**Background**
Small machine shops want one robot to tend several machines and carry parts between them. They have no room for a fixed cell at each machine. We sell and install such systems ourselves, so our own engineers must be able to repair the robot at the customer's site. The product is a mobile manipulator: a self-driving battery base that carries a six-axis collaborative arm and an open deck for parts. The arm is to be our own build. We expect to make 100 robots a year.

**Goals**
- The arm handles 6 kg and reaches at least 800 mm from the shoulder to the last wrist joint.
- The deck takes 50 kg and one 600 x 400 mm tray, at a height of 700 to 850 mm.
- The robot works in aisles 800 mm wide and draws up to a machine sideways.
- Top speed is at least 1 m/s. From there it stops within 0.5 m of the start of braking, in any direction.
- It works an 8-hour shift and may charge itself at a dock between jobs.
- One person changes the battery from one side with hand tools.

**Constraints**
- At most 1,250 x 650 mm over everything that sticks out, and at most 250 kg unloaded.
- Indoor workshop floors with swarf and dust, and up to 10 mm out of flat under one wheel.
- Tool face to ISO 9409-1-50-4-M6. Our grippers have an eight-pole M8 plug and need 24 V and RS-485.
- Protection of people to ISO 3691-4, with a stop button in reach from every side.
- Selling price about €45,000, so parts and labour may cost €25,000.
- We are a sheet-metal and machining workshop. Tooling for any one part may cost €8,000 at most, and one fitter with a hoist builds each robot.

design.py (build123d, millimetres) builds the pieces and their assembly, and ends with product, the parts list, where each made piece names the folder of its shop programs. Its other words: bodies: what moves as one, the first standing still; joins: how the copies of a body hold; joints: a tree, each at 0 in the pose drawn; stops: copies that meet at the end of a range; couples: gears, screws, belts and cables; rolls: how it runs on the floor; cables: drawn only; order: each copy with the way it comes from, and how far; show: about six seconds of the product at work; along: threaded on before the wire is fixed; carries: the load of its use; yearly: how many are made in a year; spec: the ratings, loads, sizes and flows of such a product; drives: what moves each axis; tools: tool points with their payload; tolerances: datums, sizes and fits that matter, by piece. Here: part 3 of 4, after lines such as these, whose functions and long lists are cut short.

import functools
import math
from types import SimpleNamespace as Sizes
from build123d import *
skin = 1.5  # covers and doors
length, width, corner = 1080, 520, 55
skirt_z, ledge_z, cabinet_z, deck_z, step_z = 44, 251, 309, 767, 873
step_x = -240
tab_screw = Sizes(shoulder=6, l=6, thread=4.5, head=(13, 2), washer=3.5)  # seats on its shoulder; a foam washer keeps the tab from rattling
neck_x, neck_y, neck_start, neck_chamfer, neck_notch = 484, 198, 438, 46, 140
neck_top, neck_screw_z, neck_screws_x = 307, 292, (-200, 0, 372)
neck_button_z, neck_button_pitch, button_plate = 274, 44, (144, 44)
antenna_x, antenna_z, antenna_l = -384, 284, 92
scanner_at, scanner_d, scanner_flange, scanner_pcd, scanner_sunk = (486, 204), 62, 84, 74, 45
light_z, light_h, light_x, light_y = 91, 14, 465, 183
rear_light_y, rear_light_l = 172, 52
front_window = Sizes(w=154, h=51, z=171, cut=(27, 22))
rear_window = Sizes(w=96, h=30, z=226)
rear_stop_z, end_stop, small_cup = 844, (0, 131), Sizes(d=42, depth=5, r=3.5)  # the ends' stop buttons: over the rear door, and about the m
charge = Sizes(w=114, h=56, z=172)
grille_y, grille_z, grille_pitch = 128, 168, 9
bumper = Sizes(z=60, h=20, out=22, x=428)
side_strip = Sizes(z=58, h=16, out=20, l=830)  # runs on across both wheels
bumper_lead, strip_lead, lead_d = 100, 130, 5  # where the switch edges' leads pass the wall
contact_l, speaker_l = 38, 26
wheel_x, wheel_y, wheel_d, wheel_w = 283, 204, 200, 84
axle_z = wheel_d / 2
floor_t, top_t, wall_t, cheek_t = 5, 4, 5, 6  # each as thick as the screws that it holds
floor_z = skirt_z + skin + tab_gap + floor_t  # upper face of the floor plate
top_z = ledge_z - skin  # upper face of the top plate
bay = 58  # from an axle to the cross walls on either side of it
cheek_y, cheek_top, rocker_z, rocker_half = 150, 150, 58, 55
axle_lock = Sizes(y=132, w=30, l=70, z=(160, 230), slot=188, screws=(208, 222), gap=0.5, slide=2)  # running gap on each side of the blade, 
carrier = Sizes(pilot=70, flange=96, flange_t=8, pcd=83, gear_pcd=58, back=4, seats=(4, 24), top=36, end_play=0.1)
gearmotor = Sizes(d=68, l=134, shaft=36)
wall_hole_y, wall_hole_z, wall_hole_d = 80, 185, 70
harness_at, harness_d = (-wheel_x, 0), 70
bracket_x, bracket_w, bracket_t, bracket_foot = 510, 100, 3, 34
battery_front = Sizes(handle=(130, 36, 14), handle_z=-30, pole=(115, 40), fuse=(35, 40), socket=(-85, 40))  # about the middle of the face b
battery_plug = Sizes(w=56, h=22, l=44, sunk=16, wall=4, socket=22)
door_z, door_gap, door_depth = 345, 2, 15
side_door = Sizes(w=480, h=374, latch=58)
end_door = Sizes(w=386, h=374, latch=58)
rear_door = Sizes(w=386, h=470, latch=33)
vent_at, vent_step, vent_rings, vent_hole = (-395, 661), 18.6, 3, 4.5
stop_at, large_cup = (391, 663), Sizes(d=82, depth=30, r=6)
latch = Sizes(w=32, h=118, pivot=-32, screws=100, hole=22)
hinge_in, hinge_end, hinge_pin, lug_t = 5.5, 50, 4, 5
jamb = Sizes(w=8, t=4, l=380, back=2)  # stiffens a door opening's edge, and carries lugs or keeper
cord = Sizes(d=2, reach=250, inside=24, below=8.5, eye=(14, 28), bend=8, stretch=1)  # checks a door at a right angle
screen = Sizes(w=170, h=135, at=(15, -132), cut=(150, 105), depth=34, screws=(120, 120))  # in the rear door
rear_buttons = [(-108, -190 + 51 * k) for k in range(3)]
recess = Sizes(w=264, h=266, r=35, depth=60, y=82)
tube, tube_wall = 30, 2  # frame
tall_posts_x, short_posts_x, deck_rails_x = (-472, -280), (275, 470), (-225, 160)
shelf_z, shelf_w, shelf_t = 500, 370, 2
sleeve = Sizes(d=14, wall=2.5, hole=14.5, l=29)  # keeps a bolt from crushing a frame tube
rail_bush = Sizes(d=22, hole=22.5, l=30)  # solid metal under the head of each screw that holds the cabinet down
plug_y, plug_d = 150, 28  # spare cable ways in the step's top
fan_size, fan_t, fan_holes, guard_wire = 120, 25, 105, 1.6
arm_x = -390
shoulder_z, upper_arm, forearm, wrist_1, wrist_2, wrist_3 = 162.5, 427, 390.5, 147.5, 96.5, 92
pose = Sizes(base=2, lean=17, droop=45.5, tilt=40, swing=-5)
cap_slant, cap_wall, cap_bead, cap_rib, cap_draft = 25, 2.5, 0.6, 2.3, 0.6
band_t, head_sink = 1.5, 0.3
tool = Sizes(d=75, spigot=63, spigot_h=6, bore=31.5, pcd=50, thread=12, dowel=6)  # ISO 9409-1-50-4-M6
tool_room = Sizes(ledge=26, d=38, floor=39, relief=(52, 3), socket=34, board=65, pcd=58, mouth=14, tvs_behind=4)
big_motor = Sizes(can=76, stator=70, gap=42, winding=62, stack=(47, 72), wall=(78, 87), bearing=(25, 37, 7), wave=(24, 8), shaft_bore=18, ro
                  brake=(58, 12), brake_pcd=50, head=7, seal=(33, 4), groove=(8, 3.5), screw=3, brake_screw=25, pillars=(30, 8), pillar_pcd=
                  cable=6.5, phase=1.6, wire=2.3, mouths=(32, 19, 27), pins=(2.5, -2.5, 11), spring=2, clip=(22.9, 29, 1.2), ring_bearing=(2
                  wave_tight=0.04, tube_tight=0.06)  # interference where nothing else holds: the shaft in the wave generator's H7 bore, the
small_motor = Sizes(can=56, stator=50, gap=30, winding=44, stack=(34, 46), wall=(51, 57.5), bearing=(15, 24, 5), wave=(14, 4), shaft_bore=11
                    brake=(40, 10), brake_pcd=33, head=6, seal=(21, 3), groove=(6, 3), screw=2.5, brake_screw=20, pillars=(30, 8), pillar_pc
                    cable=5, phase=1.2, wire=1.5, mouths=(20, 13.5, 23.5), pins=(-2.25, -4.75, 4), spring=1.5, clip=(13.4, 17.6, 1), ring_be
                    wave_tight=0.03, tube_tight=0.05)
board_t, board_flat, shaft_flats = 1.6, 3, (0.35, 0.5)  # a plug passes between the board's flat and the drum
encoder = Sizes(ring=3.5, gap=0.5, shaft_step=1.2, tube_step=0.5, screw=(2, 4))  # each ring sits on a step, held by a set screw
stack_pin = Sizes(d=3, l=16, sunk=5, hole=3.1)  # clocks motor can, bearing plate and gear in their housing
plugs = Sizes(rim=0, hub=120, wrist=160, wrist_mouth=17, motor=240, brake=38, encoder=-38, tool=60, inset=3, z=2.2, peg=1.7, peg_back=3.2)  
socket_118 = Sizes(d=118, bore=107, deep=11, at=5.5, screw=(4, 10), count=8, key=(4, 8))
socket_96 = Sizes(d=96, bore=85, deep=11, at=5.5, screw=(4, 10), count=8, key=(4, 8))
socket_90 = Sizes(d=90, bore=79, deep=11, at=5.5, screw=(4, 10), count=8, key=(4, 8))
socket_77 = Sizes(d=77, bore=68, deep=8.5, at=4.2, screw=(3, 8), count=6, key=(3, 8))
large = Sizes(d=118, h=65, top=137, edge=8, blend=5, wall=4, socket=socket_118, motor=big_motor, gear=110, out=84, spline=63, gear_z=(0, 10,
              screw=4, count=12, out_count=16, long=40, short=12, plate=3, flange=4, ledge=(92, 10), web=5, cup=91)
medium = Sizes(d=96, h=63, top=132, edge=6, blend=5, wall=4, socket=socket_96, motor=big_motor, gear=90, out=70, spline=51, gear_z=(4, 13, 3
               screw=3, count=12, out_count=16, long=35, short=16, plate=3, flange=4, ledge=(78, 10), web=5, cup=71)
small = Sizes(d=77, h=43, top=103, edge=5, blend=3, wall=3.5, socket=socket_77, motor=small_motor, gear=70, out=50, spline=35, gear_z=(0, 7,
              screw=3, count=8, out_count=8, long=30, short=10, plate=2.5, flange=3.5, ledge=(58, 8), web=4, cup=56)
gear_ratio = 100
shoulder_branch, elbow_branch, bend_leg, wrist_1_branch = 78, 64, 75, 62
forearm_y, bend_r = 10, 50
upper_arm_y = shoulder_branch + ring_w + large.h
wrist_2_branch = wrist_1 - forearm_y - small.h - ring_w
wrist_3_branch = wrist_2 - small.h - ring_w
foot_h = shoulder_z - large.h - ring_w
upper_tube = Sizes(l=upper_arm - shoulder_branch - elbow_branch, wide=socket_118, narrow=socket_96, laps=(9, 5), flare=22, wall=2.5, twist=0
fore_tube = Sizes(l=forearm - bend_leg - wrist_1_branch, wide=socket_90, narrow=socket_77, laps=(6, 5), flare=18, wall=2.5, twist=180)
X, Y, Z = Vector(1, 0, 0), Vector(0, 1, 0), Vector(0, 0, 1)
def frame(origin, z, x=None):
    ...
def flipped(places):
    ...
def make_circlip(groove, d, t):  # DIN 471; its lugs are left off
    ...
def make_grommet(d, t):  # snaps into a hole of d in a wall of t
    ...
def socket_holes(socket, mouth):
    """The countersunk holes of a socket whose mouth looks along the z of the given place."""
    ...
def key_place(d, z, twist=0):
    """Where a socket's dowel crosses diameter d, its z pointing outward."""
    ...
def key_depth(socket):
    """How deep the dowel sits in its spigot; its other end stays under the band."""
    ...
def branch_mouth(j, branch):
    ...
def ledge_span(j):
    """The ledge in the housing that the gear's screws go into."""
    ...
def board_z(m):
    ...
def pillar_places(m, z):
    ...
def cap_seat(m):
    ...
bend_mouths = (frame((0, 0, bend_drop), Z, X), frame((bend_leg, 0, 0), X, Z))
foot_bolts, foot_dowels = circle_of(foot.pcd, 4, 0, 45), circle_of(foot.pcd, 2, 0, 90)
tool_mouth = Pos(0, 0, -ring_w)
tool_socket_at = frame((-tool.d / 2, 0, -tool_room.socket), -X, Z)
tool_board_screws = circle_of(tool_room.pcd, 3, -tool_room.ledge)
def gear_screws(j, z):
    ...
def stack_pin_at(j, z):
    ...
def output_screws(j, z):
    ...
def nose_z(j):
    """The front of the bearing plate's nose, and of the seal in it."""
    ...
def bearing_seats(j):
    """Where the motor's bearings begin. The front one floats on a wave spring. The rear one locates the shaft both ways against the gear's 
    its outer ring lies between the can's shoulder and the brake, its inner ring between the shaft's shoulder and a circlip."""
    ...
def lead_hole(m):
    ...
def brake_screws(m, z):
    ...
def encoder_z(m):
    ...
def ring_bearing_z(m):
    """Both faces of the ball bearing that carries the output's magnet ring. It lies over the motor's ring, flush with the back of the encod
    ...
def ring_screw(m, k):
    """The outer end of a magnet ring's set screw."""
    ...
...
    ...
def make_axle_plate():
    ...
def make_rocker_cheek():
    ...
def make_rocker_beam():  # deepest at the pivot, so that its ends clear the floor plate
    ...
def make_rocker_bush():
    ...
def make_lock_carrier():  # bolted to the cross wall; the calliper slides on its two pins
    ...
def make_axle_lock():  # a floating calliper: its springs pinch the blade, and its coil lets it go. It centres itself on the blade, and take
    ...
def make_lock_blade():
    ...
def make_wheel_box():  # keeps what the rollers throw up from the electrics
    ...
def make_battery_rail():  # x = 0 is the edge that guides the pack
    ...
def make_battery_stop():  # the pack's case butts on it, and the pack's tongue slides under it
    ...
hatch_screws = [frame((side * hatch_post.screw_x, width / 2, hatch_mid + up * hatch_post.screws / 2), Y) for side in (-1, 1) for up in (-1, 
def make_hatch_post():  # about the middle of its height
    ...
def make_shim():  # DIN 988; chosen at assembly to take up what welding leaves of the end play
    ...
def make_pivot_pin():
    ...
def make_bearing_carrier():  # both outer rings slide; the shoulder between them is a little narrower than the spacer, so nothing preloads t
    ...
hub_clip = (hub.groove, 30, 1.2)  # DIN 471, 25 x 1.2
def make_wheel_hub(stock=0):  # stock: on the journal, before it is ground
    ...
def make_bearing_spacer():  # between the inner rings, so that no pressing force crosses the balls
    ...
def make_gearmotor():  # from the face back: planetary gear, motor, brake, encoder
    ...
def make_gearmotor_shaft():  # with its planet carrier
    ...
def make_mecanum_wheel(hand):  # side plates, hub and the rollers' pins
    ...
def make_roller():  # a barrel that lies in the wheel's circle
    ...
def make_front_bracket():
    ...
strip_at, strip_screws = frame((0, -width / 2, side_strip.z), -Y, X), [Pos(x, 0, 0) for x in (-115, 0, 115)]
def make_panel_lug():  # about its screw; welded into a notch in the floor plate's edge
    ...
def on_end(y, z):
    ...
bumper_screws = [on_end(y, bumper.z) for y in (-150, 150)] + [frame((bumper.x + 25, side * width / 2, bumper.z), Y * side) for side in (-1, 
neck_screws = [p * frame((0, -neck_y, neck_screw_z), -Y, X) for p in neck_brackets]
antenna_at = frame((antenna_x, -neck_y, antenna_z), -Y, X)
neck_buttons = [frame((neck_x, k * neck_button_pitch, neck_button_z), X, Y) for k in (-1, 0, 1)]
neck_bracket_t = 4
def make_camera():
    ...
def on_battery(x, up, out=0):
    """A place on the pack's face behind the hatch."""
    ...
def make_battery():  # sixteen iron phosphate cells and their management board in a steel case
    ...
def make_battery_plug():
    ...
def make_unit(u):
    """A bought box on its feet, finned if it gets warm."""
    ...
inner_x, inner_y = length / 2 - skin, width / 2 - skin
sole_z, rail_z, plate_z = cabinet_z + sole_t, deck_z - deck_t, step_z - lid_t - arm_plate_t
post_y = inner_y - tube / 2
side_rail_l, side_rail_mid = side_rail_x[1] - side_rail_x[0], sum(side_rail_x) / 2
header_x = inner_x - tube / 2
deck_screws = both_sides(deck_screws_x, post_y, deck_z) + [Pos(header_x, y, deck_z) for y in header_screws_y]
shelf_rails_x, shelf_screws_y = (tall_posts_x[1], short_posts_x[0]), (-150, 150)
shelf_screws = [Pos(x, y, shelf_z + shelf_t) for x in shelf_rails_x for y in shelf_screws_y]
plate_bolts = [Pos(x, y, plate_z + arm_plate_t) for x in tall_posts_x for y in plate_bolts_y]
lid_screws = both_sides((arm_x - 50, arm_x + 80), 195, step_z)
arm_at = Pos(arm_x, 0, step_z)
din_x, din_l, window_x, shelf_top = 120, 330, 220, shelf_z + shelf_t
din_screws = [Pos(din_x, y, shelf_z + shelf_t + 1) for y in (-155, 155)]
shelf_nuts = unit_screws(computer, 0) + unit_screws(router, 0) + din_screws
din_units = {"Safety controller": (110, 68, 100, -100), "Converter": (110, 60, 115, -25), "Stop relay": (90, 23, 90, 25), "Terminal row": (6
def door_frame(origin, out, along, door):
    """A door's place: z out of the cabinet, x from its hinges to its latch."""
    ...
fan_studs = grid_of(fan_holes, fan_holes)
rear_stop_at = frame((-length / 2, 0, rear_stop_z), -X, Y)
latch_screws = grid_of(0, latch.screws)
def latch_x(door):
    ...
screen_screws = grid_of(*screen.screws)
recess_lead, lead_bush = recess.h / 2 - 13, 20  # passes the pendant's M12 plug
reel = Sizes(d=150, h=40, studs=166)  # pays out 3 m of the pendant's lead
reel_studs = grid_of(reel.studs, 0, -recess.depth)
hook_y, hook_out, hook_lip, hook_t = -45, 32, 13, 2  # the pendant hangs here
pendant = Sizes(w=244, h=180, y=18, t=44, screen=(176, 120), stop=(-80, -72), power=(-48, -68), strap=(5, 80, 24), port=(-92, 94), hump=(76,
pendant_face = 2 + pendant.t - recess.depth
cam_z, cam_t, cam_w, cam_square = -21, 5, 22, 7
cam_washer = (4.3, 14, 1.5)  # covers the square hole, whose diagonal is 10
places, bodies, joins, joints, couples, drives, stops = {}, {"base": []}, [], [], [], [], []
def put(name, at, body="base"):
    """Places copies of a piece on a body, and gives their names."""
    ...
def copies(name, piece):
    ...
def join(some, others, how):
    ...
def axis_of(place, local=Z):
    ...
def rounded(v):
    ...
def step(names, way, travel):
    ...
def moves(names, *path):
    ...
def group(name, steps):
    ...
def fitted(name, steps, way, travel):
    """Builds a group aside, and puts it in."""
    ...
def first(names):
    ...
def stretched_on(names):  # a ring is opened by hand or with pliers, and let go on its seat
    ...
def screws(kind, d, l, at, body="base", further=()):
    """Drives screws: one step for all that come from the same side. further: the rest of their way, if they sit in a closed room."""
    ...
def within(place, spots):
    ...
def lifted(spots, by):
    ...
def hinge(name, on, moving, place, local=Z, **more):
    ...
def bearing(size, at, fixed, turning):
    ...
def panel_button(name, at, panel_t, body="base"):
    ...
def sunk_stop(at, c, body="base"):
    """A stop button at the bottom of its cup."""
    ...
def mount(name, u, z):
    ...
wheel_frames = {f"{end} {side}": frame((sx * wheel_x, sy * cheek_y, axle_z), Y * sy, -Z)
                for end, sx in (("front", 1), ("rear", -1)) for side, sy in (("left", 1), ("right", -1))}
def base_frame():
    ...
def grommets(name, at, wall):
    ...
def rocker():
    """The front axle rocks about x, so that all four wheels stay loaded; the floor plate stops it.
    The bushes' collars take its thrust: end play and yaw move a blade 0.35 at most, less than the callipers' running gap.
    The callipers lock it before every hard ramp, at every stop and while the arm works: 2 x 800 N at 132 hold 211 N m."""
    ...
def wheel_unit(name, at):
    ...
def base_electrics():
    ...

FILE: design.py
def base_covers():
    steps = step(put("Top plate", Pos()), Z, 30) + screws("Button", 5, 10, top_screws) + grommets("Plate grommet", both_ends([Pos(*harness_at, top_z)]), "Top plate-1")
    for k, turn in enumerate(turned_about):
        out = axis_of(turn, -Y)
        steps += step(put("Wheel panel", turn) + put("Mirrored wheel panel", turn), out, 120)
        aside = first(put(("Middle panel", "Battery hatch")[k], turn)) + step(put("Side strip", turn * strip_at), out, 20)
        aside += screws("Button", 4, 8, flipped(lifted(within(turn * strip_at, strip_screws), -skin)))
        steps += fitted(f"middle panel {k + 1}", aside, out, 120)
    steps += screws("Button", 4, 8, hatch_screws) + step(put("Ledge strip", Pos()), Z, 20)
    for turn, end, window in zip(turned_about, ("Front", "Rear"), (front_window, rear_window)):
        out = axis_of(turn, X)
        shell, cover = put(f"{end} shell", turn), put(f"{end} cover", turn)
        join(shell, cover, "weld")  # TIG, ground flush
        aside = first(shell)
        if end == "Front":
            tray, back = put("Dip tray", turn), put("Dip back", frame((neck_x, 0, 0), X, Y))
            join(tray, back, "weld")
            join(shell, tray, "weld")
            aside += step(tray, -out, 20) + step(back, -out, 20)
        aside += step(cover, Z, 20)
        pane = put(f"{end} window", turn * on_end(0, window.z))
        aside += step(pane, out, 10)
        if end == "Front":
            inside = put("Corner light", [Pos(0, 0, light_z) * Rot(a, 0, 0) for a in (0, 180)])
            aside += step(inside[:1], (Y - X).normalized(), 20) + step(inside[1:], (-Y - X).normalized(), 20)
        else:
            inside = put("Rear light", [turn * on_end(s * rear_light_y, light_z) for s in (-1, 1)])
            inside += put("Speaker", [turn * on_end(s * grille_y, grille_z) * Pos(0, 0, -skin) for s in (-1, 1)])
            aside += step(inside, -out, 20)
        join(shell, pane + inside, "glue")  # acrylic foam tape
        aside += moves(put("Bumper", turn), out * 140) + screws("Button", 4, 8, flipped(lifted(within(turn, bumper_screws), -skin)))
        steps += fitted(f"{end.lower()} end", aside, out, 150)
    for k, at in enumerate(flipped(level(tab_screws(0) + both_ends(shell_screws), floor_z - floor_t)), 1):
        screw, washer = put("Tab screw", at), put("Tab washer", at * Pos(0, 0, tab_screw.l - tab_screw.washer))
        join(screw, washer, "glue")  # self-adhesive
        steps += fitted(f"tab screw {k}", first(screw) + step(washer, Z, 15), -Z, 15)
    steps += screws("Button", 4, 6, face_screws)
    steps += step(put("Neck bracket", both_ends(neck_brackets)), Z, 20)
    steps += screws("Button", 4, 10, both_ends(lifted(neck_feet, neck_bracket_t)))
    steps += screws("Button", 4, 6, both_ends([Pos(x, -flange_screw_y, ledge_z) for x in panel_xs(0) if x not in neck_screws_x] + cover_screws))
    steps += step(put("Laser scanner", both_ends([Pos(*scanner_at, ledge_z)])), Z, 60) + screws("Button", 4, 10, both_ends(scanner_screws))
    for turn, end in zip(turned_about, ("Front", "Rear")):
        at = turn * antenna_at
        aside = first(put(f"{end} neck", turn)) + step(put("Antenna", at), axis_of(at), 15) + step(put("Thin nut M6", at * Pos(0, 0, -skin) * Rot(180, 0, 0)), -axis_of(at), 10)
        if end == "Front":
            aside += step(put("Button plate", neck_buttons[1]), X, 10)
            for name, spot in zip(("Push button", "Key switch", "Push button"), lifted(neck_buttons, skin)):
                aside += panel_button(name, spot, 2 * skin)
        name, out = f"{end.lower()} neck", axis_of(turn, -Y)
        steps += group(name, aside) + moves(["@" + name], out * 40, axis_of(turn, X) * 60, out * width) + screws("Button", 4, 6, within(turn, neck_screws))
    return steps


# ---------------------------------------------------------------- Cabinet
doors = {"near door": ("Side door", side_door, door_frame((0, -width / 2), -Y, X, side_door)),
         "far door": ("Side door", side_door, door_frame((0, width / 2), Y, X, side_door)),
         "end door": ("End door", end_door, door_frame((length / 2, 0), X, Y, end_door)),
         "rear door": ("Rear door", rear_door, door_frame((-length / 2, 0), -X, Y, rear_door))}
cabinet_stops = [frame((stop_at[0], s * width / 2, stop_at[1]), Y * s, X) for s in (-1, 1)]
fan_places = [frame((vent_at[0], s * inner_y, vent_at[1]), Y * s, X) for s in (-1, 1)]


def door_parts(door, at):
    """A door's two hinge axes, its latch, and the plane of its keeper; the latch's spindle is uppermost."""
    up = 1 if axis_of(at, Y).Z > 0 else -1
    lying = Rot(90, 0, 0)
    axes = [at * Pos(door_gap + hinge_in - door.w / 2, s * (door.h / 2 - hinge_end), -hinge_in) * lying for s in (-1, 1)]
    case = at * Pos(latch_x(door), 0, 0) * Rot(0, 0, 90 + 90 * up)
    return axes, up, case, at * Pos(door.w / 2, -up * latch.pivot, 0) * lying


def cord_ends(door, at):
    """Where a door's check cord is fast: a lug on the door, and an eye under the frame tube above it."""
    x, up = door_gap + hinge_in + cord.reach - door.w / 2, door_parts(door, at)[1]
    lug = at * Pos(x, up * (door.h / 2 - door_gap - cord.below), -hinge_in) * Rot(90, 0, 0)
    inside, z = (length / 2 + tall_posts_x[0], plate_z - tube) if door is rear_door else (cord.inside, rail_z - tube)
    spot = (at * Pos(x, 0, -inside)).position
    return lug, frame((spot.X, spot.Y, z), axis_of(at), Z.cross(axis_of(at)))


def across(x, z):
    return Pos(x, 0, z) * Rot(0, 0, 90)

def cabinet_shell():
    """Frame and skin are one weldment: MIG on the tubes, TIG stitches and ground butt seams on the skin."""
    def posts(name, xs, top):
        return put(name, [p * Rot(0, 90, 0) for p in both_sides(xs, post_y, (sole_z + top) / 2)])

    sole = put("Sole", Pos())
    floor_rails = put("Floor rail", [across(p.position.X, sole_z + tube / 2) for p in pillar_xy[::2]])
    tall, short = posts("Tall post", tall_posts_x, plate_z), posts("Short post", short_posts_x, rail_z - tube)
    step_rails = put("Step rail", [across(x, plate_z - tube / 2) for x in tall_posts_x])
    shelf_rails = put("Shelf rail", [across(x, shelf_z - tube / 2) for x in shelf_rails_x])
    side_rails = put("Side rail", both_sides([side_rail_mid], post_y, rail_z - tube / 2))
    cross_rails = put("Cross rail", [across(x, rail_z - tube / 2) for x in deck_rails_x])
    header, riser = put("Header rail", across(header_x, rail_z - tube / 2)), put("Riser", frame((step_x - skin, 0, (rail_z + step_z) / 2), X, Y))
    skins = put("Near skin", Pos()) + put("Far skin", Pos())
    join(sole, floor_rails + tall + short + skins, "weld")
    bushes = put("Rail bush", level(pillar_xy, sole_z + tube_wall))
    for k, rail in enumerate(floor_rails):
        join([rail], bushes[2 * k:2 * k + 2], "weld")  # bolted down on the bottom wall while it is welded
    join(side_rails, cross_rails, "weld")
    join(skins, header + riser, "weld")
    join(skins[:1], skins[1:], "weld")
    rear_cup = put("Small cup", rear_stop_at * Pos(0, 0, -skin))
    join(skins, rear_cup, "weld")
    join(shelf_rails[:1], tall[2:], "weld")
    join(shelf_rails[1:], short[:2], "weld")
    for k in (0, 1):
        join(step_rails[k:k + 1], tall[2 * k:2 * k + 2], "weld")
        join(side_rails[k:k + 1], short[k::2] + [tall[2 + k]], "weld")
        join(skins[k:k + 1], tall[k::2] + short[k::2] + [side_rails[k]], "weld")
    halves = [first([side]) for side in skins]
    for side, half, at, fan in zip(skins, halves, cabinet_stops, fan_places):
        cup, studs = put("Large cup", at * Pos(0, 0, -skin)), put("Stud M4x35", flipped(lifted(within(fan, fan_studs), skin)))
        join([side], cup, "weld")
        join([side], studs, "press")
        half += step(studs, axis_of(at), 40) + step(cup, -axis_of(at), 30)
    for name, (_, door, at) in doors.items():
        axes, up, _, edge = door_parts(door, at)
        lugs = put("Frame lug", [p * Pos(0, 0, lug_t * (up - 1) / 2) for p in axes])
        for s, carried in ((-1, lugs), (1, put("Keeper", edge))):
            spot = at * Pos(s * (door.w / 2 + jamb.back + jamb.w / 2), 0, -skin - jamb.t / 2) * Rot(90, 0, 0)
            bar, side = put("Jamb", spot), spot.position.Y > 0
            join(bar, carried + [skins[side]], "weld")
            halves[side] += step(bar, -axis_of(at), 20) + step(carried, -axis_of(at), 20)
    eyes = put("Cord eye", [cord_ends(door, at)[1] for _, door, at in doors.values()])
    for eye, rail in zip(eyes, side_rails + header + step_rails[:1]):
        join([rail], [eye], "weld")
    nuts = put("Clinch nut M5", flipped(unit_screws(arm_controller, cabinet_z)))
    join(sole, nuts, "press")
    steps = first(sole) + step(nuts, -Z, 10) + step(floor_rails + tall + short, Z, 20) + step(bushes, Z, 35)
    steps += step(shelf_rails + step_rails, X, 35) + step(side_rails, Z, 40) + step(cross_rails, Z, 40)
    steps += fitted("near skin", halves[0], -Y, 300) + fitted("far skin", halves[1], Y, 300) + step(rear_cup, X, 20) + step(header, Z, 40) + step(riser, Z, 120)
    for eye, (_, _, at) in zip(eyes, doors.values()):
        steps += moves([eye], Z * -50, axis_of(at) * 200)
    for rail, spots in zip(side_rails + header + shelf_rails, (level(deck_screws[:8:2], rail_z), level(deck_screws[1:8:2], rail_z), level(deck_screws[8:], rail_z),
                                                                 level(shelf_screws[:2], shelf_z), level(shelf_screws[2:], shelf_z))):
        set_in = put("Rivet nut M4", spots)
        join([rail], set_in, "crimp")  # upset behind the wall with a setting tool
        steps += step(set_in, Z, 15)
    return steps + grommets("Sole grommet", both_ends([Pos(*harness_at, sole_z)]), sole[0])


def through_the_deck(p, out):
    """The way to a place behind a shut door while the deck is off."""
    inside = p - out * 45
    return inside - p, Z * (rail_z - 2 * tube - p.Z), X * -inside.X, Z * 250


def hang_door(name, index):
    piece, door, at = doors[name]
    (axes, up, case_at, edge), out = door_parts(door, at), axis_of(at)
    leaf, lugs = put(piece, at, name), put("Door lug", [p * Pos(0, 0, -lug_t * (up + 1) / 2) for p in axes] + [cord_ends(door, at)[0] * Pos(0, 0, -lug_t / 2)], name)
    join(leaf, lugs, "weld")
    aside = first(leaf) + step(lugs, -out, 20)
    if door is end_door:
        stop = at * Pos(*end_stop, 0)
        cup = put("Small cup", stop * Pos(0, 0, -skin), name)
        join(leaf, cup, "weld")
        aside += step(cup, -out, 20) + sunk_stop(stop, small_cup, name)
    if door is rear_door:
        middle = at * Pos(0, recess.y, 0)
        walls, back, hook = put("Recess wall", within(middle, turned_about), name), put("Recess back", middle, name), put("Pendant hook", middle, name)
        join(walls, leaf + back, "weld")
        join(back, hook, "weld")
        studs = put("Stud M4x10", flipped(within(middle, reel_studs)), name)
        join(back, studs, "press")
        aside += step(walls[:1], -out, 20) + step(walls[1:], -out, 20) + fitted("recess back", first(back) + step(studs, out, 15), -out, 20) + step(hook, out, 70)
        aside += step(put("Pendant reel", flipped([middle * Pos(0, 0, -recess.depth - skin)]), name), -out, 20)
        aside += step(put("Lock nut M4", flipped(lifted(within(middle, reel_studs), -skin - foot_t)), name), -out, 12)
        bush, panel = put("Lead grommet", middle * Pos(0, recess_lead, -recess.depth), name), at * Pos(*screen.at)
        join(back, bush, "snap")
        aside += step(bush, out, 70)
        aside += step(put("Screen", panel, name) + put("Screen glass", panel, name), out, 45) + screws("Button", 4, 6, flipped(lifted(within(panel, screen_screws), -skin)), name)
        for spot in rear_buttons:
            aside += panel_button("Push button", at * Pos(*spot), skin, name)
        held = put("Pendant", middle, name)
        join(held, hook, "rests")
        aside += moves(held + put("Pendant glass", middle, name) + put("Pendant stop", middle * Pos(*pendant.stop, pendant_face), name), Z * (hook_lip + 2), out * 70)
    spindle, lock = case_at * Pos(0, latch.pivot, 0), name + " latch"
    aside += step(put("Latch case", case_at, name) + put("Latch handle", spindle, lock), out, 30) + screws("Button", 4, 6, flipped(lifted(within(case_at, latch_screws), -skin)), name)
    cam = put("Short cam" if door is rear_door else "Long cam", spindle * Rot(0, 0, 90 + 90 * up), lock)
    foam = put("Door buffer", edge)
    join(foam, [f"Keeper-{index + 1}"], "glue")
    steps = step(foam, out, 40) + fitted(name, aside, out, 90)
    for k, axis in enumerate(axes):
        pin = put("Dowel 4x10", Pos(axis.position - Z * lug_t))
        join(pin, [f"Frame lug-{2 * index + k + 1}"], "press")
        steps += moves(pin, Z * 12, *through_the_deck(axis.position + Z * 12, out))
    way = through_the_deck(spindle.position, out)
    behind = spindle * Pos(0, 0, cam_z - cam_t - cam_washer[2])
    steps += moves(cam, *way) + moves(put("Cam washer", behind, lock), *way) + screws("Button", 4, 10, flipped([behind]), lock, (way[0] + out * 12, *way[1:]))
    hinge(lock, name, lock, spindle, Z * up, range=[0, 90], holds_by=cam + [f"Keeper-{index + 1}"])  # the handle swings out before it turns
    hinge(name, "base", name, axes[0], range=[0, 90], after={lock: 90}, holds_by="hand")
    stops.append({"joint": name, "at": 90, "between": leaf + [f"Frame lug-{2 * index + 1}"]})  # the check cord comes taut here, and takes the load
    return steps


def cabinet():
    steps = step(put("Cabinet pillar", level(pillar_xy, top_z)), Z, 70)
    steps += fitted("cabinet", cabinet_shell(), Z, 50) + screws("Cap", 8, 110, level(pillar_xy, sole_z + tube_wall + rail_bush.l))
    steps += moves(put("Arm controller", Pos(*arm_controller.at[0], sole_z)), Z * (door_z + 3 - sole_z), Y * width) + screws("Cap", arm_controller.screw, 8, unit_screws(arm_controller, sole_z + foot_t))
    for at, stop in zip(fan_places, cabinet_stops):
        steps += step(put("Fan", at), -axis_of(at), 40) + step(put("Fan guard", at), -axis_of(at), 15)
        steps += step(put("Lock nut M4", flipped(lifted(within(at, fan_studs), -fan_t - guard_wire))), -axis_of(at), 12) + sunk_stop(stop, large_cup)
    # a step rail lies close behind the rear stop button: its contacts come up from the door's opening, and the button is turned into their ring nut
    floor = rear_stop_at * Pos(0, 0, -skin - small_cup.depth)
    steps += step(put("Contact block", floor * Pos(0, 0, -skin)), -Z, 60) + step(put("End stop button", floor), -X, 50)
    top = shelf_z + shelf_t
    rail = put("Top hat rail", Pos(din_x, 0, top))
    shelf, nuts = put("Shelf", Pos()), put("Clinch nut M4", flipped(level(shelf_nuts, shelf_z)))
    join(shelf, nuts, "press")
    aside = first(shelf) + step(nuts, -Z, 10) + mount("Computer", computer, top) + mount("Router", router, top) + step(rail, Z, 20) + screws("Button", 4, 6, din_screws)
    for name, (*_, y) in din_units.items():
        unit = put(name, Pos(din_x, y, top))
        join(unit, rail, "snap")
        aside += step(unit, Z, 20)
    steps += group("shelf", aside) + moves(["@shelf"], Z * 10, X * 900) + screws("Button", 4, 12, shelf_screws, further=(X * -40, Z * 400))
    steps += step(put("Arm plate", Pos()), Z, 30) + screws("Countersunk", 8, 55, lifted(plate_bolts, -0.2))
    nut_z = plate_z - tube_wall - sleeve.l
    steps += step(put("Crush sleeve", level(plate_bolts, nut_z)), -Z, 45) + step(put("Lock nut M8", flipped(level(plate_bolts, nut_z))), -Z, 20)
    dowels = put("Dowel 6x20", lifted(within(arm_at, foot_dowels), -12))
    join(dowels, ["Arm plate-1"], "press")
    lid, plugs = put("Step top", Pos()), put("Blanking plug", both_sides([arm_x], plug_y, step_z))
    join(lid, plugs, "snap")
    return steps + step(dowels, Z, 25) + step(lid, Z, 30) + screws("Countersunk", 4, 10, lid_screws) + step(plugs, Z, 15)


def closing():
    steps = [s for k, name in enumerate(doors) for s in hang_door(name, k)]
    return steps + step(put("Deck", Pos()), Z, 20) + screws("Countersunk", 4, 16, deck_screws)


# ---------------------------------------------------------------- Arm
def turned(a, b, angle):
    return a * math.cos(math.radians(angle)) + b * math.sin(math.radians(angle))


ahead, aside_of = turned(X, Y, pose.base), turned(Y, -X, pose.base)
up_arm, down_arm, up_wrist = turned(Z, ahead, pose.lean), turned(ahead, -Z, pose.droop), turned(Z, ahead, pose.tilt)
pointing = turned(aside_of.cross(up_wrist), aside_of, pose.swing)
shoulder = arm_at.position + Z * shoulder_z
elbow = shoulder + up_arm * upper_arm
wrist = elbow + down_arm * forearm
wrist_middle = wrist + aside_of * wrist_1
wrist_end = wrist_middle + up_wrist * wrist_2


def drum(j, crossing, toward_cap, branch):
    return frame(crossing - toward_cap * j.h, toward_cap, branch)


# Each axis: its size, housing, place, the body of its housing and of its output, rated and peak N m, and speed
axes = {
    "J1": (large, "Shoulder housing", drum(large, shoulder, Z, aside_of), "shoulder", "base", 112, 204, 150),
    "J2": (large, "Shoulder housing", drum(large, shoulder + aside_of * upper_arm_y, aside_of, up_arm), "upper arm", "shoulder", 112, 204, 150),
    "J3": (medium, "Elbow housing", drum(medium, elbow + aside_of * upper_arm_y, aside_of, -up_arm), "upper arm", "forearm", 64, 107, 150),
    "J4": (small, "First wrist housing", drum(small, wrist + aside_of * forearm_y, -aside_of, -down_arm), "forearm", "first wrist", 14, 36, 180),
    "J5": (small, "Second wrist housing", drum(small, wrist_middle, -up_wrist, -aside_of), "first wrist", "second wrist", 14, 36, 180),
    "J6": (small, "Third wrist housing", drum(small, wrist_end, -pointing, -up_wrist), "second wrist", "flange", 14, 36, 180),
}
drum_at = {name: axis[2] for name, axis in axes.items()}
upper_tube_at = drum_at["J2"] * branch_mouth(large, shoulder_branch)
bend_at = frame(elbow + aside_of * forearm_y, aside_of, down_arm)
fore_tube_at = bend_at * bend_mouths[1]
straight_elbow = 90 + pose.droop - pose.lean


def family(j):
    return {large.d: "Large", medium.d: "Medium", small.d: "Small"}[j.d], "Wrist" if j.motor is small_motor else "Arm"


def arm_joint(name, driven):
    """Builds a joint: motor, gear and output from the housing's mouth, then brake and encoders from behind. The output is clocked to the driven socket.
    With the two magnet rings and the circlip off, brake, output flange, gear and rotor come out again."""
    j, shell, at, fixed, output, rated, peak, speed = axes[name]
    m, back, spinning = j.motor, axis_of(at), name + " rotor"
    clocked = frame(at.position, back, axis_of(driven, X))
    (size, kind), (race, ring_race) = family(j), (6802, 6701) if m is small_motor else (6805, 6704)
    housing, can, stator = put(shell, at, fixed), put(f"{size} motor can", at, fixed), put(f"{kind} stator", at, fixed)
    shaft, rotor = put(f"{kind} motor shaft", at, spinning), put(f"{kind} rotor", at, spinning)
    near, far = (bearing(race, at * Pos(0, 0, z), fixed, spinning) for z in bearing_seats(j))
    plate = put(f"{size} bearing plate", at, fixed)
    ring, turning, wave = put(f"{size} gear ring", at, fixed), put(f"{size} gear output", clocked, output), put(f"{size} wave generator", at, spinning)
    flange, pipe = put(f"{size} output flange", clocked, output), put(f"{kind} output tube", at, output)
    seal = put(f"{size} seam ring", at, output)
    braked = "Elbow" if j is medium else kind
    brake, lining = put(f"{braked} brake", at, fixed), put(f"{braked} brake disc", at, spinning)
    clip, grommet = put(f"{kind} circlip", at * Pos(0, 0, m.wall[1]), spinning), put(f"{kind} lead grommet", at * lead_hole(m), fixed)
    spring, head = put(f"{kind} bearing spring", at * Pos(0, 0, j.gear_z[2]), fixed), put(f"{kind} encoder head", at, fixed)
    motor_ring, output_ring = put(f"{kind} motor ring", at, spinning), put(f"{kind} output ring", at, output)
    steady = bearing(ring_race, at * Pos(0, 0, ring_bearing_z(m)[0]), fixed, output)
    shaft_seal, tube_seal = put(f"{kind} shaft seal", at * Pos(0, 0, nose_z(j)), fixed), put(f"{kind} tube seal", at * Pos(0, 0, m.wave[1]), spinning)
    pin = put(f"Dowel {stack_pin.d}x{stack_pin.l}", flipped(within(at, stack_pin_at(j, ledge_span(j)[0] + stack_pin.sunk))), fixed)
    for a, b in ((can, stator + grommet), (shaft, rotor)):
        join(a, b, "glue")  # retaining compound; silicone adhesive on the grommet
    for a, b in ((shaft, near[0] + far[0] + wave), (plate, shaft_seal), (wave, tube_seal), (housing, pin), (flange, pipe), (output_ring, steady[0])):  # all outer rings slide
        join(a, b, "press")
    join(flange, seal, "press")  # it is stretched on
    join(clip, shaft, "snap")

    steps = first(housing) + step(pin, -back, 60)
    steps += fitted(name + " stator", first(can) + step(grommet, axis_of(at * lead_hole(m)), 12) + step(stator, -back, 50), -back, 100)
    # the rear bearing guides the shaft's tail, and keeps the magnets off the stator; a sleeve backs its inner ring, and an anvil the shaft while the wave generator is pressed on
    steps += step(sum(far, []), back, 60) + fitted(name + " rotor", first(shaft) + step(rotor, back, 70) + step(sum(near, []), -back, 45), -back, 115) + stretched_on(clip)
    steps += fitted(name + " plate", first(plate) + step(shaft_seal, -back, 10) + step(spring, back, 15), -back, 60) + step(ring + turning + wave, -back, 50)
    steps += screws("Cap", j.screw, j.long, flipped(within(at, gear_screws(j, j.gear_z[1]))), fixed) + step(tube_seal, -back, 20)
    steps += fitted(name + " output", first(flange) + key_spigot(flange, j.socket, driven, output) + step(pipe, back, 20), -back, 125)
    steps += screws("Cap", j.screw, j.short, flipped(within(clocked, output_screws(j, -j.web))), output)
    steps += stretched_on(seal) + step(brake + lining, back, 60) + step(motor_ring, back, 40) + screws("Set", *encoder.screw, [at * ring_screw(m, 0)], spinning)
    steps += step(head, back, 40) + screws("Cap", m.screw, m.brake_screw, within(at, brake_screws(m, encoder_z(m) + m.head)), fixed)
    steps += fitted(name + " ring", first(output_ring) + step(sum(steady, []), -back, 10), back, 40) + screws("Set", *encoder.screw, [at * ring_screw(m, 1)], output)
    steps += step(put(f"Pillar M{m.screw}x{m.pillars[0]}", within(at, pillar_places(m, m.wall[1])), fixed), back, 50)

    carries_itself = name in ("J1", "J2")
    span = [-175 - straight_elbow, 175 - straight_elbow] if name == "J3" else [-360, 360]
    outward = Z if name in ("J1", "J2", "J3") else -Z
    hinge(name, *((output, fixed) if carries_itself else (fixed, output)), at, outward, range=span)
    hinge(spinning, fixed, spinning, at, outward)
    couples.append({"follows": spinning, "drive": name, "ratio": (gear_ratio + 1) * (-1 if carries_itself else 1), "between": wave + turning, "unit": True})
    drives.append({"joint": name, "by": stator + rotor, "rated": rated, "peak": peak, "speed": speed, "brake": True})
    return steps


def close_joint(name):
    """Board and cap go on once the arm stands, and its leads are threaded from joint to joint: the power plug first, then the bus plug."""
    j, _, at, fixed = axes[name][:4]
    m, back, (size, kind) = j.motor, axis_of(at), family(j)
    steps = step(put(f"{kind} drive board", at * Pos(0, 0, board_z(m)), fixed), back, 30)
    steps += step(put(f"Pillar M{m.screw}x{m.pillars[1]}", within(at, pillar_places(m, board_z(m) + board_t)), fixed), back, 20)
    steps += step(put(f"{size} cap", at, fixed), back, 70)
    return steps + screws("Button", m.screw, 8, within(at, pillar_places(m, cap_seat(m) + cap_wall)), fixed, (back * 20, aside_of * 150) * (name == "J6"))


def key_spigot(spigot, socket, mouth, body):
    """Presses the dowel into a spigot, where it will meet the notch of this socket."""
    at = mouth * key_place(socket.bore - 2 * key_depth(socket), -socket.at)
    pin = put("Dowel {}x{}".format(*socket.key), at, body)
    join(spigot, pin, "press")
    return step(pin, axis_of(at), 15)


def close_socket(socket, mouth, band, body):
    return screws("Countersunk", *socket.screw, lifted(socket_holes(socket, mouth), -head_sink), body) + stretched_on(put(band, mouth, body))


def arm():
    def mouth(name, branch):
        return drum_at[name] * branch_mouth(axes[name][0], branch)

    driven = {"J1": arm_at * Pos(0, 0, foot_h), "J2": mouth("J1", shoulder_branch), "J3": bend_at * bend_mouths[0], "J4": mouth("J5", wrist_2_branch),
              "J5": mouth("J6", wrist_3_branch), "J6": drum_at["J6"] * tool_mouth}

    def plugged(name, way):
        return fitted(name, arm_joint(name, driven[name]), way, 25)

    def link(name, t, at, far_mouth, body):
        pipe = put(name, at, body)
        return fitted(name.lower(), first(pipe) + key_spigot(pipe, t.wide, at, body) + key_spigot(pipe, t.narrow, far_mouth, body), axis_of(at), 25)

    steps = first(put("Foot", arm_at)) + plugged("J1", Z) + close_socket(socket_118, driven["J1"], "Large seam band", "base")
    steps += plugged("J2", aside_of) + close_socket(socket_118, driven["J2"], "Large seam band", "shoulder")
    steps += link("Upper arm tube", upper_tube, upper_tube_at, mouth("J3", elbow_branch), "upper arm") + close_socket(socket_118, upper_tube_at, "Shoulder band", "upper arm")
    steps += plugged("J3", up_arm) + close_socket(socket_96, mouth("J3", elbow_branch), "Upper arm band", "upper arm")
    steps += step(put("Elbow bend", bend_at, "forearm"), -aside_of, 25) + close_socket(socket_96, driven["J3"], "Medium seam band", "forearm")
    steps += link("Forearm tube", fore_tube, fore_tube_at, mouth("J4", wrist_1_branch), "forearm") + close_socket(socket_90, fore_tube_at, "Elbow band", "forearm")
    steps += plugged("J4", down_arm) + close_socket(socket_77, mouth("J4", wrist_1_branch), "Wrist band", "forearm")
    steps += plugged("J5", aside_of) + close_socket(socket_77, driven["J4"], "Small seam band", "first wrist")
    steps += plugged("J6", up_wrist) + close_socket(socket_77, driven["J5"], "Small seam band", "second wrist")
    at = drum_at["J6"]
    end = first(put("Tool flange", at, "flange")) + step(put("Tool socket", at * tool_socket_at, "flange"), axis_of(at * tool_socket_at), 15)
    end += step(put("Tool board", at * Pos(0, 0, -tool_room.ledge), "flange"), -pointing, 35) + screws("Button", 2.5, 6, lifted(within(at, tool_board_screws), board_t), "flange")
    steps += fitted("tool flange", end, pointing, 25) + close_socket(socket_77, driven["J6"], "Small seam band", "flange")
    steps += [s for name in axes for s in close_joint(name)]
    return fitted("arm", steps, Z, 30) + screws("Cap", 8, 30, flipped(level(within(arm_at, foot_bolts), plate_z)), further=(Z * -70, X * -260))


order = base_frame() + rocker() + [s for name, at in wheel_frames.items() for s in wheel_unit(name, at)] + base_electrics() + base_covers() + cabinet() + arm() + closing()


# ================================================================ Wiring
# Leads end in plugs, and are tied to the frame every 150; plugs and ties are left off
red, dark, signal, network = "#b3261e plastic", "black rubber", "#8a8d91 plastic", "#2f6fb5 plastic"
least_bend = 3.2  # diameters


def cable(d, finish, *corners, easiest=5):
    """A cable by its corners, each rounded. A corner is a point, or the coordinates that change; a body's name holds for the corners after it."""
    body, points = "base", []
    for corner in corners:
        if isinstance(corner, str):
            body = corner
        else:
            points.append((body, Vector(*(dict(zip("xyz", points[-1][1])) | corner).values()) if isinstance(corner, dict) else Vector(corner)))
    legs = [b - a for (_, a), (_, b) in zip(points, points[1:])]
    ways = [leg.normalized() for leg in legs]
    halves = [0, *(math.tan(math.radians(a.get_angle(b)) / 2) for a, b in zip(ways, ways[1:])), 0]
    through = [(*points[0], ways[0])]
    for k, (body, p) in enumerate(points[1:-1], 1):
        r = min(easiest * d, *(0.98 * legs[i].length / (halves[i] + halves[i + 1]) for i in (k - 1, k)))
        before, after = ways[k - 1], ways[k]
        through.append((body, p - before * r * halves[k], before))
        if halves[k] > 0.5:
            through.append((body, p + (after - before).normalized() * r * (math.hypot(1, halves[k]) - 1), (before + after).normalized()))
        through.append((body, p + after * r * halves[k], after))
    return {"d": d, "finish": finish, "through": [[body, rounded(p), rounded(way)] for body, p, way in through + [(*points[-1], ways[-1])]]}


def to(**changes):
    return changes


def terminal(u, dx, dy, copy=0):
    return Vector(u.at[copy][0] + dx, u.at[copy][1] + dy, floor_z + u.h)


def down_to(p):
    return to(x=p.X, y=p.Y), p


def drive_terminal(end, side, out, outer=False):
    return terminal(wheel_drive, end * out, side * (36 if outer else -36), end + 1 + (side + 1) // 2)


def box_terminal(end, k):
    """A junction box's sockets: 0 spare, 1 and 10 wheel drives, 2 supply, 3 scanner, 4 and 8 lights, 5 and 7 safety encoders, 9 bumper, 13 safety bus;
    at the front 6 navigation controller, 11 and 12 axle locks; at the rear 6 contactor, 11 and 12 sounders, 14 side strips."""
    columns, rows = junction.sockets
    return terminal(junction, end * (k % columns - columns // 2) * junction.socket_pitch, (k // columns - rows // 2) * junction.socket_pitch, (end + 1) // 2)


def din_side(name, side, y, z):
    return Vector(din_x + side * din_units[name][0] / 2, y, z)


def branch_terminal(k):
    """The fuse block's outlets."""
    return terminal(fuse_block, 8, 14 * k - 28)


def plug_lead(k):
    """One of the battery plug's leads, up and back over the pack."""
    return on_battery(battery_front.socket[0] + 18 * k, battery_front.socket[1], battery_plug.socket - battery_plug.sunk + battery_plug.l).position, to(y=253.5), to(z=238)


def over_battery(way, y, z, top_y):
    """A lane through all four cross walls, humped over the battery."""
    return [(way * x, *yz) for x, yz in ((-360, (y, z)), (-212, (y, z)), (-160, (top_y, 228)), (160, (top_y, 228)), (212, (y, z)), (360, (y, z)))]


def up_harness(end, y, z, dx, dy):
    """From an end bay through the outer cross wall, to a place under the harness hole."""
    return (end * 368, y, z), to(x=end * 326), to(x=end * (wheel_x + dx), y=dy)


def power_cables():
    pole, holder, socket = (on_battery(*at, battery_plug.socket / 2).position for at in (battery_front.pole, battery_front.fuse, battery_front.socket))
    runs = [
        cable(7, red, pole - X * 9, holder + X * fuse.l / 2),
        cable(7, red, holder - X * fuse.l / 2, socket + X * (battery_plug.w / 2 + battery_plug.wall)),
        cable(7, red, *plug_lead(1), to(y=-160), *down_to(terminal(battery_relay, 20, 2))),
        cable(7, red, terminal(battery_relay, -12, 2), to(z=170), to(x=-166), to(y=-95), to(x=-422), *down_to(terminal(bus_block, 23, 7))),
        cable(7, dark, *plug_lead(0), to(y=-88), to(x=-160), (-212, -82, 185), to(x=-434), *down_to(terminal(bus_block, 11, 7))),
        cable(7, red, terminal(bus_block, -1, 7), to(z=152), *down_to(terminal(contactor, -6, -18))),
        cable(7, dark, terminal(bus_block, -13, 7), to(z=162), *down_to(terminal(contactor, -18, -6))),
        cable(7, red, terminal(contactor, -6, 18), to(z=160), *down_to(terminal(fuse_block, -4, -10))),
        cable(7, dark, terminal(contactor, -18, 8), to(z=152), *down_to(terminal(fuse_block, -4, -26))),
        cable(7, dark, (-bracket_x, 0, charge.z), to(x=-470), to(y=92), to(x=-212), to(x=-160, z=238), to(x=plug_lead(-1)[0].X), to(y=253.5), to(z=plug_lead(-1)[0].Z), plug_lead(-1)[0]),
        cable(9, dark, branch_terminal(3), to(z=211), *up_harness(-1, 80, 211, 13, 14), to(z=400), to(x=controller_x[0])),
        cable(6, dark, terminal(bus_block, 23, -7), to(z=222), to(x=-412, y=-42), *up_harness(-1, -54, 184, 0, -20), to(z=365), to(x=-230, y=-75), to(x=window_x), to(y=-25, z=420), to(z=545),
              din_side("Converter", 1, -25, 545)),
        cable(5, dark, drive_terminal(1, -1, 0, True), to(z=120), *down_to(terminal(resistor, -13, 12))),
        cable(7, dark, branch_terminal(0), to(z=133), to(x=-414, y=45), *down_to(drive_terminal(-1, -1, -18))),
        cable(7, dark, branch_terminal(4), to(z=160), *down_to(drive_terminal(-1, 1, -18))),
    ]
    for side in (-1, 1):
        runs.append(cable(7, dark, branch_terminal(1 + (side > 0)), to(z=200), to(x=-426, y=side * 66), *over_battery(1, side * 66, 200, side * 76), *down_to(drive_terminal(1, side, -16))))
        for end, body in ((-1, "base"), (1, "rocker")):
            runs.append(cable(7, "#d9701a plastic", drive_terminal(end, side, -30), to(z=161), body, to(x=end * wheel_x), to(z=axle_z + gearmotor.d / 2)))
    return runs


def safety_cables():
    """Each junction box's supply; safe torque off, brake control and 24 V for each wheel drive; each wheel's safety encoder; the axle locks;
    the scanners' data; and the arm controller's logic supply and stop outputs."""
    lock_x, lock_z, scanner_z = wheel_x - bay + axle_lock.l, 178, ledge_z - scanner_sunk
    encoder_y, encoder_top = cheek_y - carrier.back - gearmotor.l + 11, axle_z + gearmotor.d / 2 - 5
    runs = [
        cable(5, network, (scanner_at[0], scanner_at[1] - 12, scanner_z), to(z=186), to(y=110), to(x=470, y=80, z=212), *down_to(terminal(navigator, 22, 32))),
        cable(5, network, (-scanner_at[0] - 8, -scanner_at[1], scanner_z), to(z=178), to(y=-106), to(x=-412), to(x=-385, z=186), *over_battery(1, -106, 186, -130), to(x=400, z=208), *down_to(terminal(navigator, 22, -32))),
        cable(4, dark, din_side("Terminal row", 1, 66, 535), to(x=window_x - 8), to(z=432), to(x=controller_x[1])),
        cable(4, signal, (controller_x[1], -44, 408), to(x=window_x - 12), to(z=470), to(y=-62, z=500), to(z=560), to(x=198, y=-84), din_side("Safety controller", 1, -84, 560)),
        cable(6, dark, box_terminal(1, 2), to(z=184), to(x=428, y=104), *up_harness(1, 104, 184, -10, -12), to(z=425), to(x=window_x - 12, y=62), to(z=522), din_side("Terminal row", 1, 62, 522)),
        cable(6, dark, box_terminal(-1, 2), to(z=186), to(x=-408, y=74), *up_harness(-1, 74, 186, -18, 22), to(z=448), to(x=-215, y=-20), to(x=window_x + 2), to(y=78), to(z=514),
              din_side("Terminal row", 1, 78, 514)),
    ]
    for end, body in ((-1, "base"), (1, "rocker")):
        for side, z, x, socket in ((-1, 179, 404, 5), (1, 159, 406, 7)):
            runs.append(cable(4, signal, body, (end * wheel_x, side * encoder_y, encoder_top), to(z=z), "base", to(y=72), to(x=end * x), to(y=165), *down_to(box_terminal(end, socket))))
        runs += [cable(4, signal, drive_terminal(end, 1, -5, True), to(z=112), *down_to(box_terminal(end, 1))),
                 cable(4, signal, drive_terminal(end, -1, -28, True), to(z=236), to(y=170), *down_to(box_terminal(end, 10)))]
    for side, socket in ((-1, 12), (1, 11)):
        runs.append(cable(3, signal, (lock_x, side * axle_lock.y, lock_z), to(x=lock_x + 18), to(y=side * 88), to(x=388 - 3 * side), to(z=222), to(y=136 + 4 * side), to(x=436 - 4 * side),
                          *down_to(box_terminal(1, socket))))
    return runs

def base_signals():
    inner, neck_back = length / 2 - skin - 6, neck_x - skin - contact_l
    runs = [
        cable(4, signal, box_terminal(1, 3), to(z=ledge_z - scanner_sunk)),
        cable(4, signal, (-scanner_at[0] - 15, -scanner_at[1], ledge_z - scanner_sunk), to(z=186), to(y=170), *down_to(box_terminal(-1, 3))),
        cable(4, signal, terminal(contactor, -18, 18), to(z=146), *down_to(box_terminal(-1, 6))),
        cable(3, signal, terminal(battery_relay, 0, -8), to(z=186), to(x=155), to(y=-wall_hole_y), to(x=300), to(y=-8), to(z=neck_button_z - 10), to(x=neck_back)),
        cable(4, signal, *plug_lead(1.4), to(y=88), to(x=160), to(x=212, y=76, z=208), to(x=365), *down_to(terminal(navigator, -22, 0))),
        cable(5, signal, terminal(navigator, 1, 32), to(z=205), *down_to(box_terminal(1, 6))),
        cable(4, network, (bracket_x, 0, front_window.z), to(x=navigator.at[0][0] + navigator.l / 2)),
        cable(4, network, (-bracket_x, 0, rear_window.z), to(x=-470), to(x=-410, y=-80, z=232), *up_harness(-1, -80, 212, 17, -12), to(z=445), to(x=-320, y=-60), to(z=530), to(x=computer_x[0])),
        cable(4, signal, (navigator.at[0][0] - navigator.l / 2, -20, 172), to(x=375), to(y=-58), to(x=165), to(y=inertial.at[0][1] + 14), *down_to(terminal(inertial, 0, 14))),
        cable(5, network, terminal(navigator, -22, -32), to(z=212), *up_harness(1, -80, 212, 0, -18), to(z=455), to(x=window_x + 8, y=76), to(z=640), to(x=-100), to(z=shelf_top + router.h)),
        cable(4, signal, drive_terminal(1, -1, 24), to(z=198), *over_battery(-1, -96, 198, -118), to(x=-452, z=198), *down_to(drive_terminal(-1, -1, 30, True))),
        cable(4, signal, drive_terminal(-1, -1, 32), to(z=115), *down_to(drive_terminal(-1, 1, 32))),
        cable(7, signal, box_terminal(1, 13), to(z=186), to(x=426, y=54), *up_harness(1, 54, 186, 0, 18), to(z=385), to(x=window_x + 8, y=-76), to(z=535), din_side("Safety controller", 1, -76, 535)),
        cable(7, signal, box_terminal(-1, 13), to(z=186), to(x=-412, y=54), *up_harness(-1, 54, 186, -13, 14), to(z=378), to(x=-215, y=-90), to(x=window_x - 6), to(z=548),
              din_side("Safety controller", 1, -90, 548)),
        cable(3, signal, (strip_lead, -width / 2, side_strip.z), to(y=-225), to(x=168), to(y=225), to(x=strip_lead), to(y=width / 2)),
        cable(3, signal, (-strip_lead, width / 2, side_strip.z), to(y=225), to(x=-168), to(z=188), to(y=106), to(x=-398), to(y=178), *down_to(box_terminal(-1, 14))),
        cable(4, signal, (neck_back, 0, neck_button_z + 7), to(x=wheel_x + 22), to(z=410), to(x=window_x + 10, y=56), to(z=520), din_side("Terminal row", 1, 56, 520)),
        cable(3, dark, (antenna_x, 8 - neck_y, antenna_z), to(y=-160), to(x=-300), to(x=17 - wheel_x, y=-14), to(z=412), to(x=-310, y=64), to(z=520), to(x=router_x[0])),
        cable(3, dark, (-antenna_x, neck_y - 8, antenna_z), to(y=160), to(x=300), to(x=wheel_x - 20, y=6), to(z=395), to(x=window_x - 6, y=88), to(z=630), to(x=-88), to(z=shelf_top + router.h)),
    ]
    for side in (-1, 1):
        runs += [cable(4, signal, (444, side * navigator.w / 2, 130), *down_to(drive_terminal(1, side, 12))),
                 cable(3, signal, (neck_back, side * neck_button_pitch, neck_button_z), to(x=425), to(y=side * 8), to(x=neck_back)),
                 cable(3, signal, (-length / 2 + skin + speaker_l, side * grille_y, grille_z), to(x=-494 - 4 * side), to(y=210 - 10 * side, z=151 - 3 * side), *down_to(box_terminal(-1, 11 if side > 0 else 12)))]
    for end, light_at in ((-1, rear_light_y), (1, light_y + 8)):
        runs += [cable(3, signal, (end * length / 2, end * bumper_lead, bumper.z), to(x=end * 502), to(z=132), *([] if end > 0 else [to(y=120)]), *down_to(box_terminal(end, 9))),
                 cable(3, signal, (end * inner, light_at, light_z), to(x=end * 510), to(z=116), *down_to(box_terminal(end, 4))),
                 cable(3, signal, (end * inner, -light_at, light_z), to(x=end * 490), to(z=123), to(y=208), *down_to(box_terminal(end, 8)))]
    return runs


def cabinet_cables():
    row, guard = "Terminal row", "Safety controller"
    stop_y, door_x = inner_y - large_cup.depth - skin - contact_l, skin + contact_l - length / 2
    screen_x, door_mid, hinge_side = screen.depth - length / 2, door_z + rear_door.h / 2, -162
    stop_x = length / 2 - 2 * skin - small_cup.depth - contact_l
    reel_x = recess.depth + skin + reel.h / 2 - length / 2
    runs = [
        cable(5, dark, din_side("Converter", -1, -25, 530), to(x=42), to(y=56), din_side(row, -1, 56, 530)),
        cable(4, dark, din_side(row, -1, 70, 516), to(x=28), to(y=-80), din_side(guard, -1, -80, 516)),
        cable(4, dark, din_side(row, -1, 84, 528), to(x=10), to(y=-40), to(x=computer_x[1])),
        cable(4, dark, din_side(row, -1, 98, 520), to(x=router_x[1])),
        cable(4, signal, din_side(guard, 1, -70, 516), to(x=194), to(y=25), din_side("Stop relay", 1, 25, 516)),
        cable(4, signal, din_side("Stop relay", 1, 25, 550), to(x=window_x - 6), to(z=420), to(x=controller_x[1])),
        cable(5, network, (-130, router.at[0][1] - router.w / 2, 520), to(y=computer.at[0][1] + computer.w / 2)),
        cable(5, network, (router_x[0], 120, 520), to(x=-320), to(z=420), to(x=controller_x[0])),
        cable(4, signal, "end door", (stop_x, 0, door_z + end_door.h / 2 + end_stop[1]), to(x=473), to(y=-125), to(x=505, y=hinge_side), "base", to(x=531, z=525), to(x=230), to(y=-122),
              din_side(guard, 1, -122, 525)),
        cable(4, signal, (-stop_x - 15, 0, rear_stop_z - 14), to(z=800), to(x=-430), to(y=-120), to(z=620), to(x=40), to(z=550), din_side(guard, -1, -120, 550)),
        cable(5, dark, "rear door", (screen_x, -30, door_mid - screen.at[1] - 20), to(x=-478), to(y=-125), to(x=-505, y=hinge_side), "base", to(x=-531, z=540), to(x=-320), to(x=-270, y=-120), to(x=computer_x[0])),
        cable(4, dark, "rear door", (-504, 0, door_mid - recess.y - pendant.y - pendant.h / 2), to(z=door_mid - recess.y - recess_lead - 2), to(x=reel_x), to(z=door_mid - recess.y - reel.d / 2)),
        cable(4, dark, "rear door", (reel_x, -reel.d / 2, door_mid - recess.y), to(y=-110), to(z=378), to(y=-145), to(x=-505, y=hinge_side - 6), "base",
              to(x=-528, z=520), to(x=-420), to(y=-35, z=385), to(x=controller_x[0])),
    ]
    buttons = [(y, door_mid - z) for y, z in rear_buttons]
    runs += [cable(3, signal, "rear door", (door_x, y, z - 6), to(x=door_x + 14), to(z=below + 6), to(x=door_x)) for (y, z), (_, below) in zip(buttons, buttons[1:])]
    runs.append(cable(3, signal, "rear door", (door_x, buttons[1][0] + 9, buttons[1][1]), to(x=door_x + 14), to(y=-30), to(x=screen_x)))
    for side in (-1, 1):
        runs += [cable(4, signal, (stop_at[0], side * stop_y, stop_at[1]), to(y=side * 8 - 114), to(x=200), to(z=562), din_side(guard, 1, side * 8 - 114, 562)),
                 cable(3, dark, (vent_at[0] + 35, side * (inner_y - fan_t / 2), vent_at[1] - fan_size / 2), to(z=580 - 5 * side), to(y=120 + 6 * side), to(x=din_x), to(z=shelf_top + din_units[row][2]))]
    return runs


def check_cord(name):
    """A wire rope that hangs in a loop behind the shut door, and is taut at a right angle, before the leaf meets its lugs."""
    # each end is a crimped loop through its eye, and is drawn only up to it
    _, door, at = doors[name]
    (lug, eye), pin = cord_ends(door, at), door_parts(door, at)[0][0].position
    start, end, aside = lug.position - Z * lug_t / 2, eye.position - Z * cord.eye[1], axis_of(at, X) * 20
    below = start - Z * 14
    over = Vector(end.X, end.Y, below.Z) + aside
    along, out = ((start - pin).dot(axis_of(at, way)) for way in (X, Z))
    opened = Vector(pin.X, pin.Y, start.Z) + axis_of(at) * along - axis_of(at, X) * out
    laid = (below - start).length + (over - below).length + aside.length + end.Z - over.Z - 4 * (2 - math.pi / 2) * cord.bend
    drop = ((opened - end).length - cord.stretch - laid) / 2
    return cable(cord.d, "steel", name, start, below, "base", over, over - Z * drop, over - Z * drop - aside, end, easiest=cord.bend / cord.d)


def in_joint(name, bearing, *spots):
    """Corners (radius, aside, z) on a joint's housing, at a bearing from its branch."""
    return [axes[name][3], *((drum_at[name] * Rot(0, 0, bearing) * Pos(spot)).position for spot in spots)]


def round_board(j, aside):
    """The radius at which a wire passes between board and drum."""
    return math.sqrt(((j.motor.board + j.d - 2 * j.wall) / 4 + 0.7) ** 2 - aside**2)


def link_cables(k, finish):
    """One wire of the daisy chain: from each board's hub socket through the hollow shaft, and from its rim socket into the branch."""
    def ends(name):
        j = axes[name][0]
        m = j.motor
        pin, z = m.pins[k], board_z(m) + board_t + plugs.z
        lane = (sorted(m.pins).index(pin) - 1) * (m.wire + 0.1)
        hub_end = in_joint(name, plugs.hub, (m.mouths[1], -pin, z), (0, -lane, z))
        rim_end = in_joint(name, plugs.rim, (m.mouths[0], pin, z), (round_board(j, pin), pin, z), (round_board(j, pin), lane, j.h))
        return hub_end, rim_end, lane

    def back(corners):
        return [corners[0], *corners[:0:-1]]

    hubs, rims, lanes = ({name: ends(name)[i] for name in axes} for i in range(3))
    tool_z, thick, thin = board_t + plugs.z - tool_room.ledge, big_motor.wire, small_motor.wire
    tool_end = ["flange", *in_joint("J6", plugs.tool, (0, -lanes["J6"], tool_z), (tool_room.mouth, -small_motor.pins[k], tool_z))[1:]]
    fused = [*in_joint("J3", plugs.wrist, (plugs.wrist_mouth, -small_motor.pins[k], board_z(big_motor) + board_t + plugs.z)), hubs["J3"][-1]]
    hops = [(thick, [(controller_x[0], lanes["J1"], 430), to(x=arm_x)], back(hubs["J1"])), (thick, rims["J1"], back(hubs["J2"])), (thick, rims["J2"], back(rims["J3"])),
            (thin, fused if k < 2 else hubs["J3"], ["forearm", (bend_at * Pos(0, lanes["J4"], 0)).position] + back(rims["J4"])),
            (thin, hubs["J4"], back(rims["J5"])), (thin, hubs["J5"], back(rims["J6"])), (thin, hubs["J6"], tool_end)]
    return [cable(d, finish, *start, *end, easiest=least_bend) for d, start, end in hops]


def joint_leads(name):
    """Three phases, the brake's pair and the encoders' ribbon, round the board's edge to their sockets."""
    j = axes[name][0]
    m = j.motor
    z, out, edge = board_z(m) + board_t + plugs.z, lead_hole(m).position.Z, m.board / 2 - plugs.inset
    leads = []
    for k, finish in enumerate((red, dark, network), -1):
        lane, pin = k * (m.phase + 0.1), k * 3.5
        leads.append((m.phase, finish, plugs.motor, (m.winding / 2 - 1.3, lane, out), (round_board(j, lane), lane, out), (round_board(j, pin), pin, z), (m.mouths[2], pin, z)))
    for bearing, start in ((plugs.brake, encoder_z(m) - m.brake[1] / 2), (plugs.encoder, encoder_z(m) + m.head / 2)):
        leads.append((1.4, signal, bearing, (m.brake[0] / 2, 0, start), (round_board(j, 0), 0, start), (round_board(j, 0), 0, z), (edge, 0, z)))
    return [cable(d, finish, *in_joint(name, bearing, *spots), easiest=least_bend) for d, finish, bearing, *spots in leads]


def tool_lead():
    tail, under = tool.d / 2 - 9, -tool_room.ledge - plugs.z
    return cable(2, signal, "flange", *in_joint("J6", 180, (tail, 0, -tool_room.socket), (tool_room.d / 2 - 2, 0, -tool_room.socket), (8, 0, under), (0, 0, under))[1:])


controller_x, computer_x, router_x = ((u.at[0][0] - u.l / 2, u.at[0][0] + u.l / 2) for u in (arm_controller, computer, router))
wiring = power_cables() + safety_cables() + base_signals() + cabinet_cables() + [tool_lead()] + [check_cord(name) for name in doors]
wiring += [c for k, finish in enumerate((red, dark, signal)) for c in link_cables(k, finish)] + [c for name in axes for c in joint_leads(name)]


if __name__ == "__main__":
    assembly = Compound(children=[
        *copies("Floor plate", make_floor_plate()),  # Floor plate
        *copies("Cross wall", make_cross_wall()),  # Cross wall
        *copies("Axle plate", make_axle_plate()),  # Axle plate
        *copies("Wheel box", make_wheel_box()),  # Wheel box
        *copies("Battery rail", make_battery_rail()),  # Battery rail
        *copies("Battery stop", make_battery_stop()),  # Battery stop
        *copies("Hatch post", make_hatch_post()),  # Hatch post
        *copies("Panel lug", make_panel_lug()),  # Panel lug
        *copies("Rocker cheek", make_rocker_cheek()),  # Rocker cheek
        *copies("Rocker beam", make_rocker_beam()),  # Rocker beam
        *copies("Rocker bush", make_rocker_bush()),  # Rocker bush
        *copies("Axle lock", make_axle_lock()),  # Axle lock
        *copies("Lock carrier", make_lock_carrier()),  # Lock carrier
        *copies("Lock blade", make_lock_blade()),  # Lock blade
        *copies("Shim", make_shim()),  # Shim
        *copies("Pivot pin", make_pivot_pin()),  # Pivot pin
        *copies("Bearing carrier", make_bearing_carrier()),  # Bearing carrier
        *copies("Wheel hub", make_wheel_hub()),  # Wheel hub
        *copies("Bearing spacer", make_bearing_spacer()),  # Bearing spacer
        *copies("Gearmotor", make_gearmotor()),  # Gearmotor
        *copies("Gearmotor shaft", make_gearmotor_shaft()),  # Gearmotor shaft
        *copies("Circlip", make_circlip(*hub_clip)),  # Circlip
        *copies("Left mecanum wheel", make_mecanum_wheel(1)),  # Left mecanum wheel
        *copies("Left roller", make_roller()),  # Left roller
        *copies("Right mecanum wheel", make_mecanum_wheel(-1)),  # Right mecanum wheel
        *copies("Right roller", make_roller()),  # Right roller
        *copies("Wall grommet", make_grommet(wall_hole_d, wall_t)),  # Wall grommet
        *copies("Battery", make_battery()),  # Battery
        *copies("Battery plug", make_battery_plug()),  # Battery plug
        *copies("Wheel drive", make_unit(wheel_drive)),  # Wheel drive
        *copies("Navigation controller", make_unit(navigator)),  # Navigation controller
        *copies("Inertial sensor", make_unit(inertial)),  # Inertial sensor
        *copies("Brake resistor", make_unit(resistor)),  # Brake resistor
        *copies("Contactor", make_unit(contactor)),  # Contactor
        *copies("Bus block", make_unit(bus_block)),  # Bus block
        *copies("Main fuse", make_unit(fuse)),  # Main fuse
        *copies("Branch fuses", make_unit(fuse_block)),  # Branch fuses
        *copies("Battery relay", make_unit(battery_relay)),  # Battery relay
        *copies("Junction box", make_unit(junction)),  # Junction box
        *copies("Front bracket", make_front_bracket()),  # Front bracket
        *copies("Depth camera", make_camera()),  # Depth camera
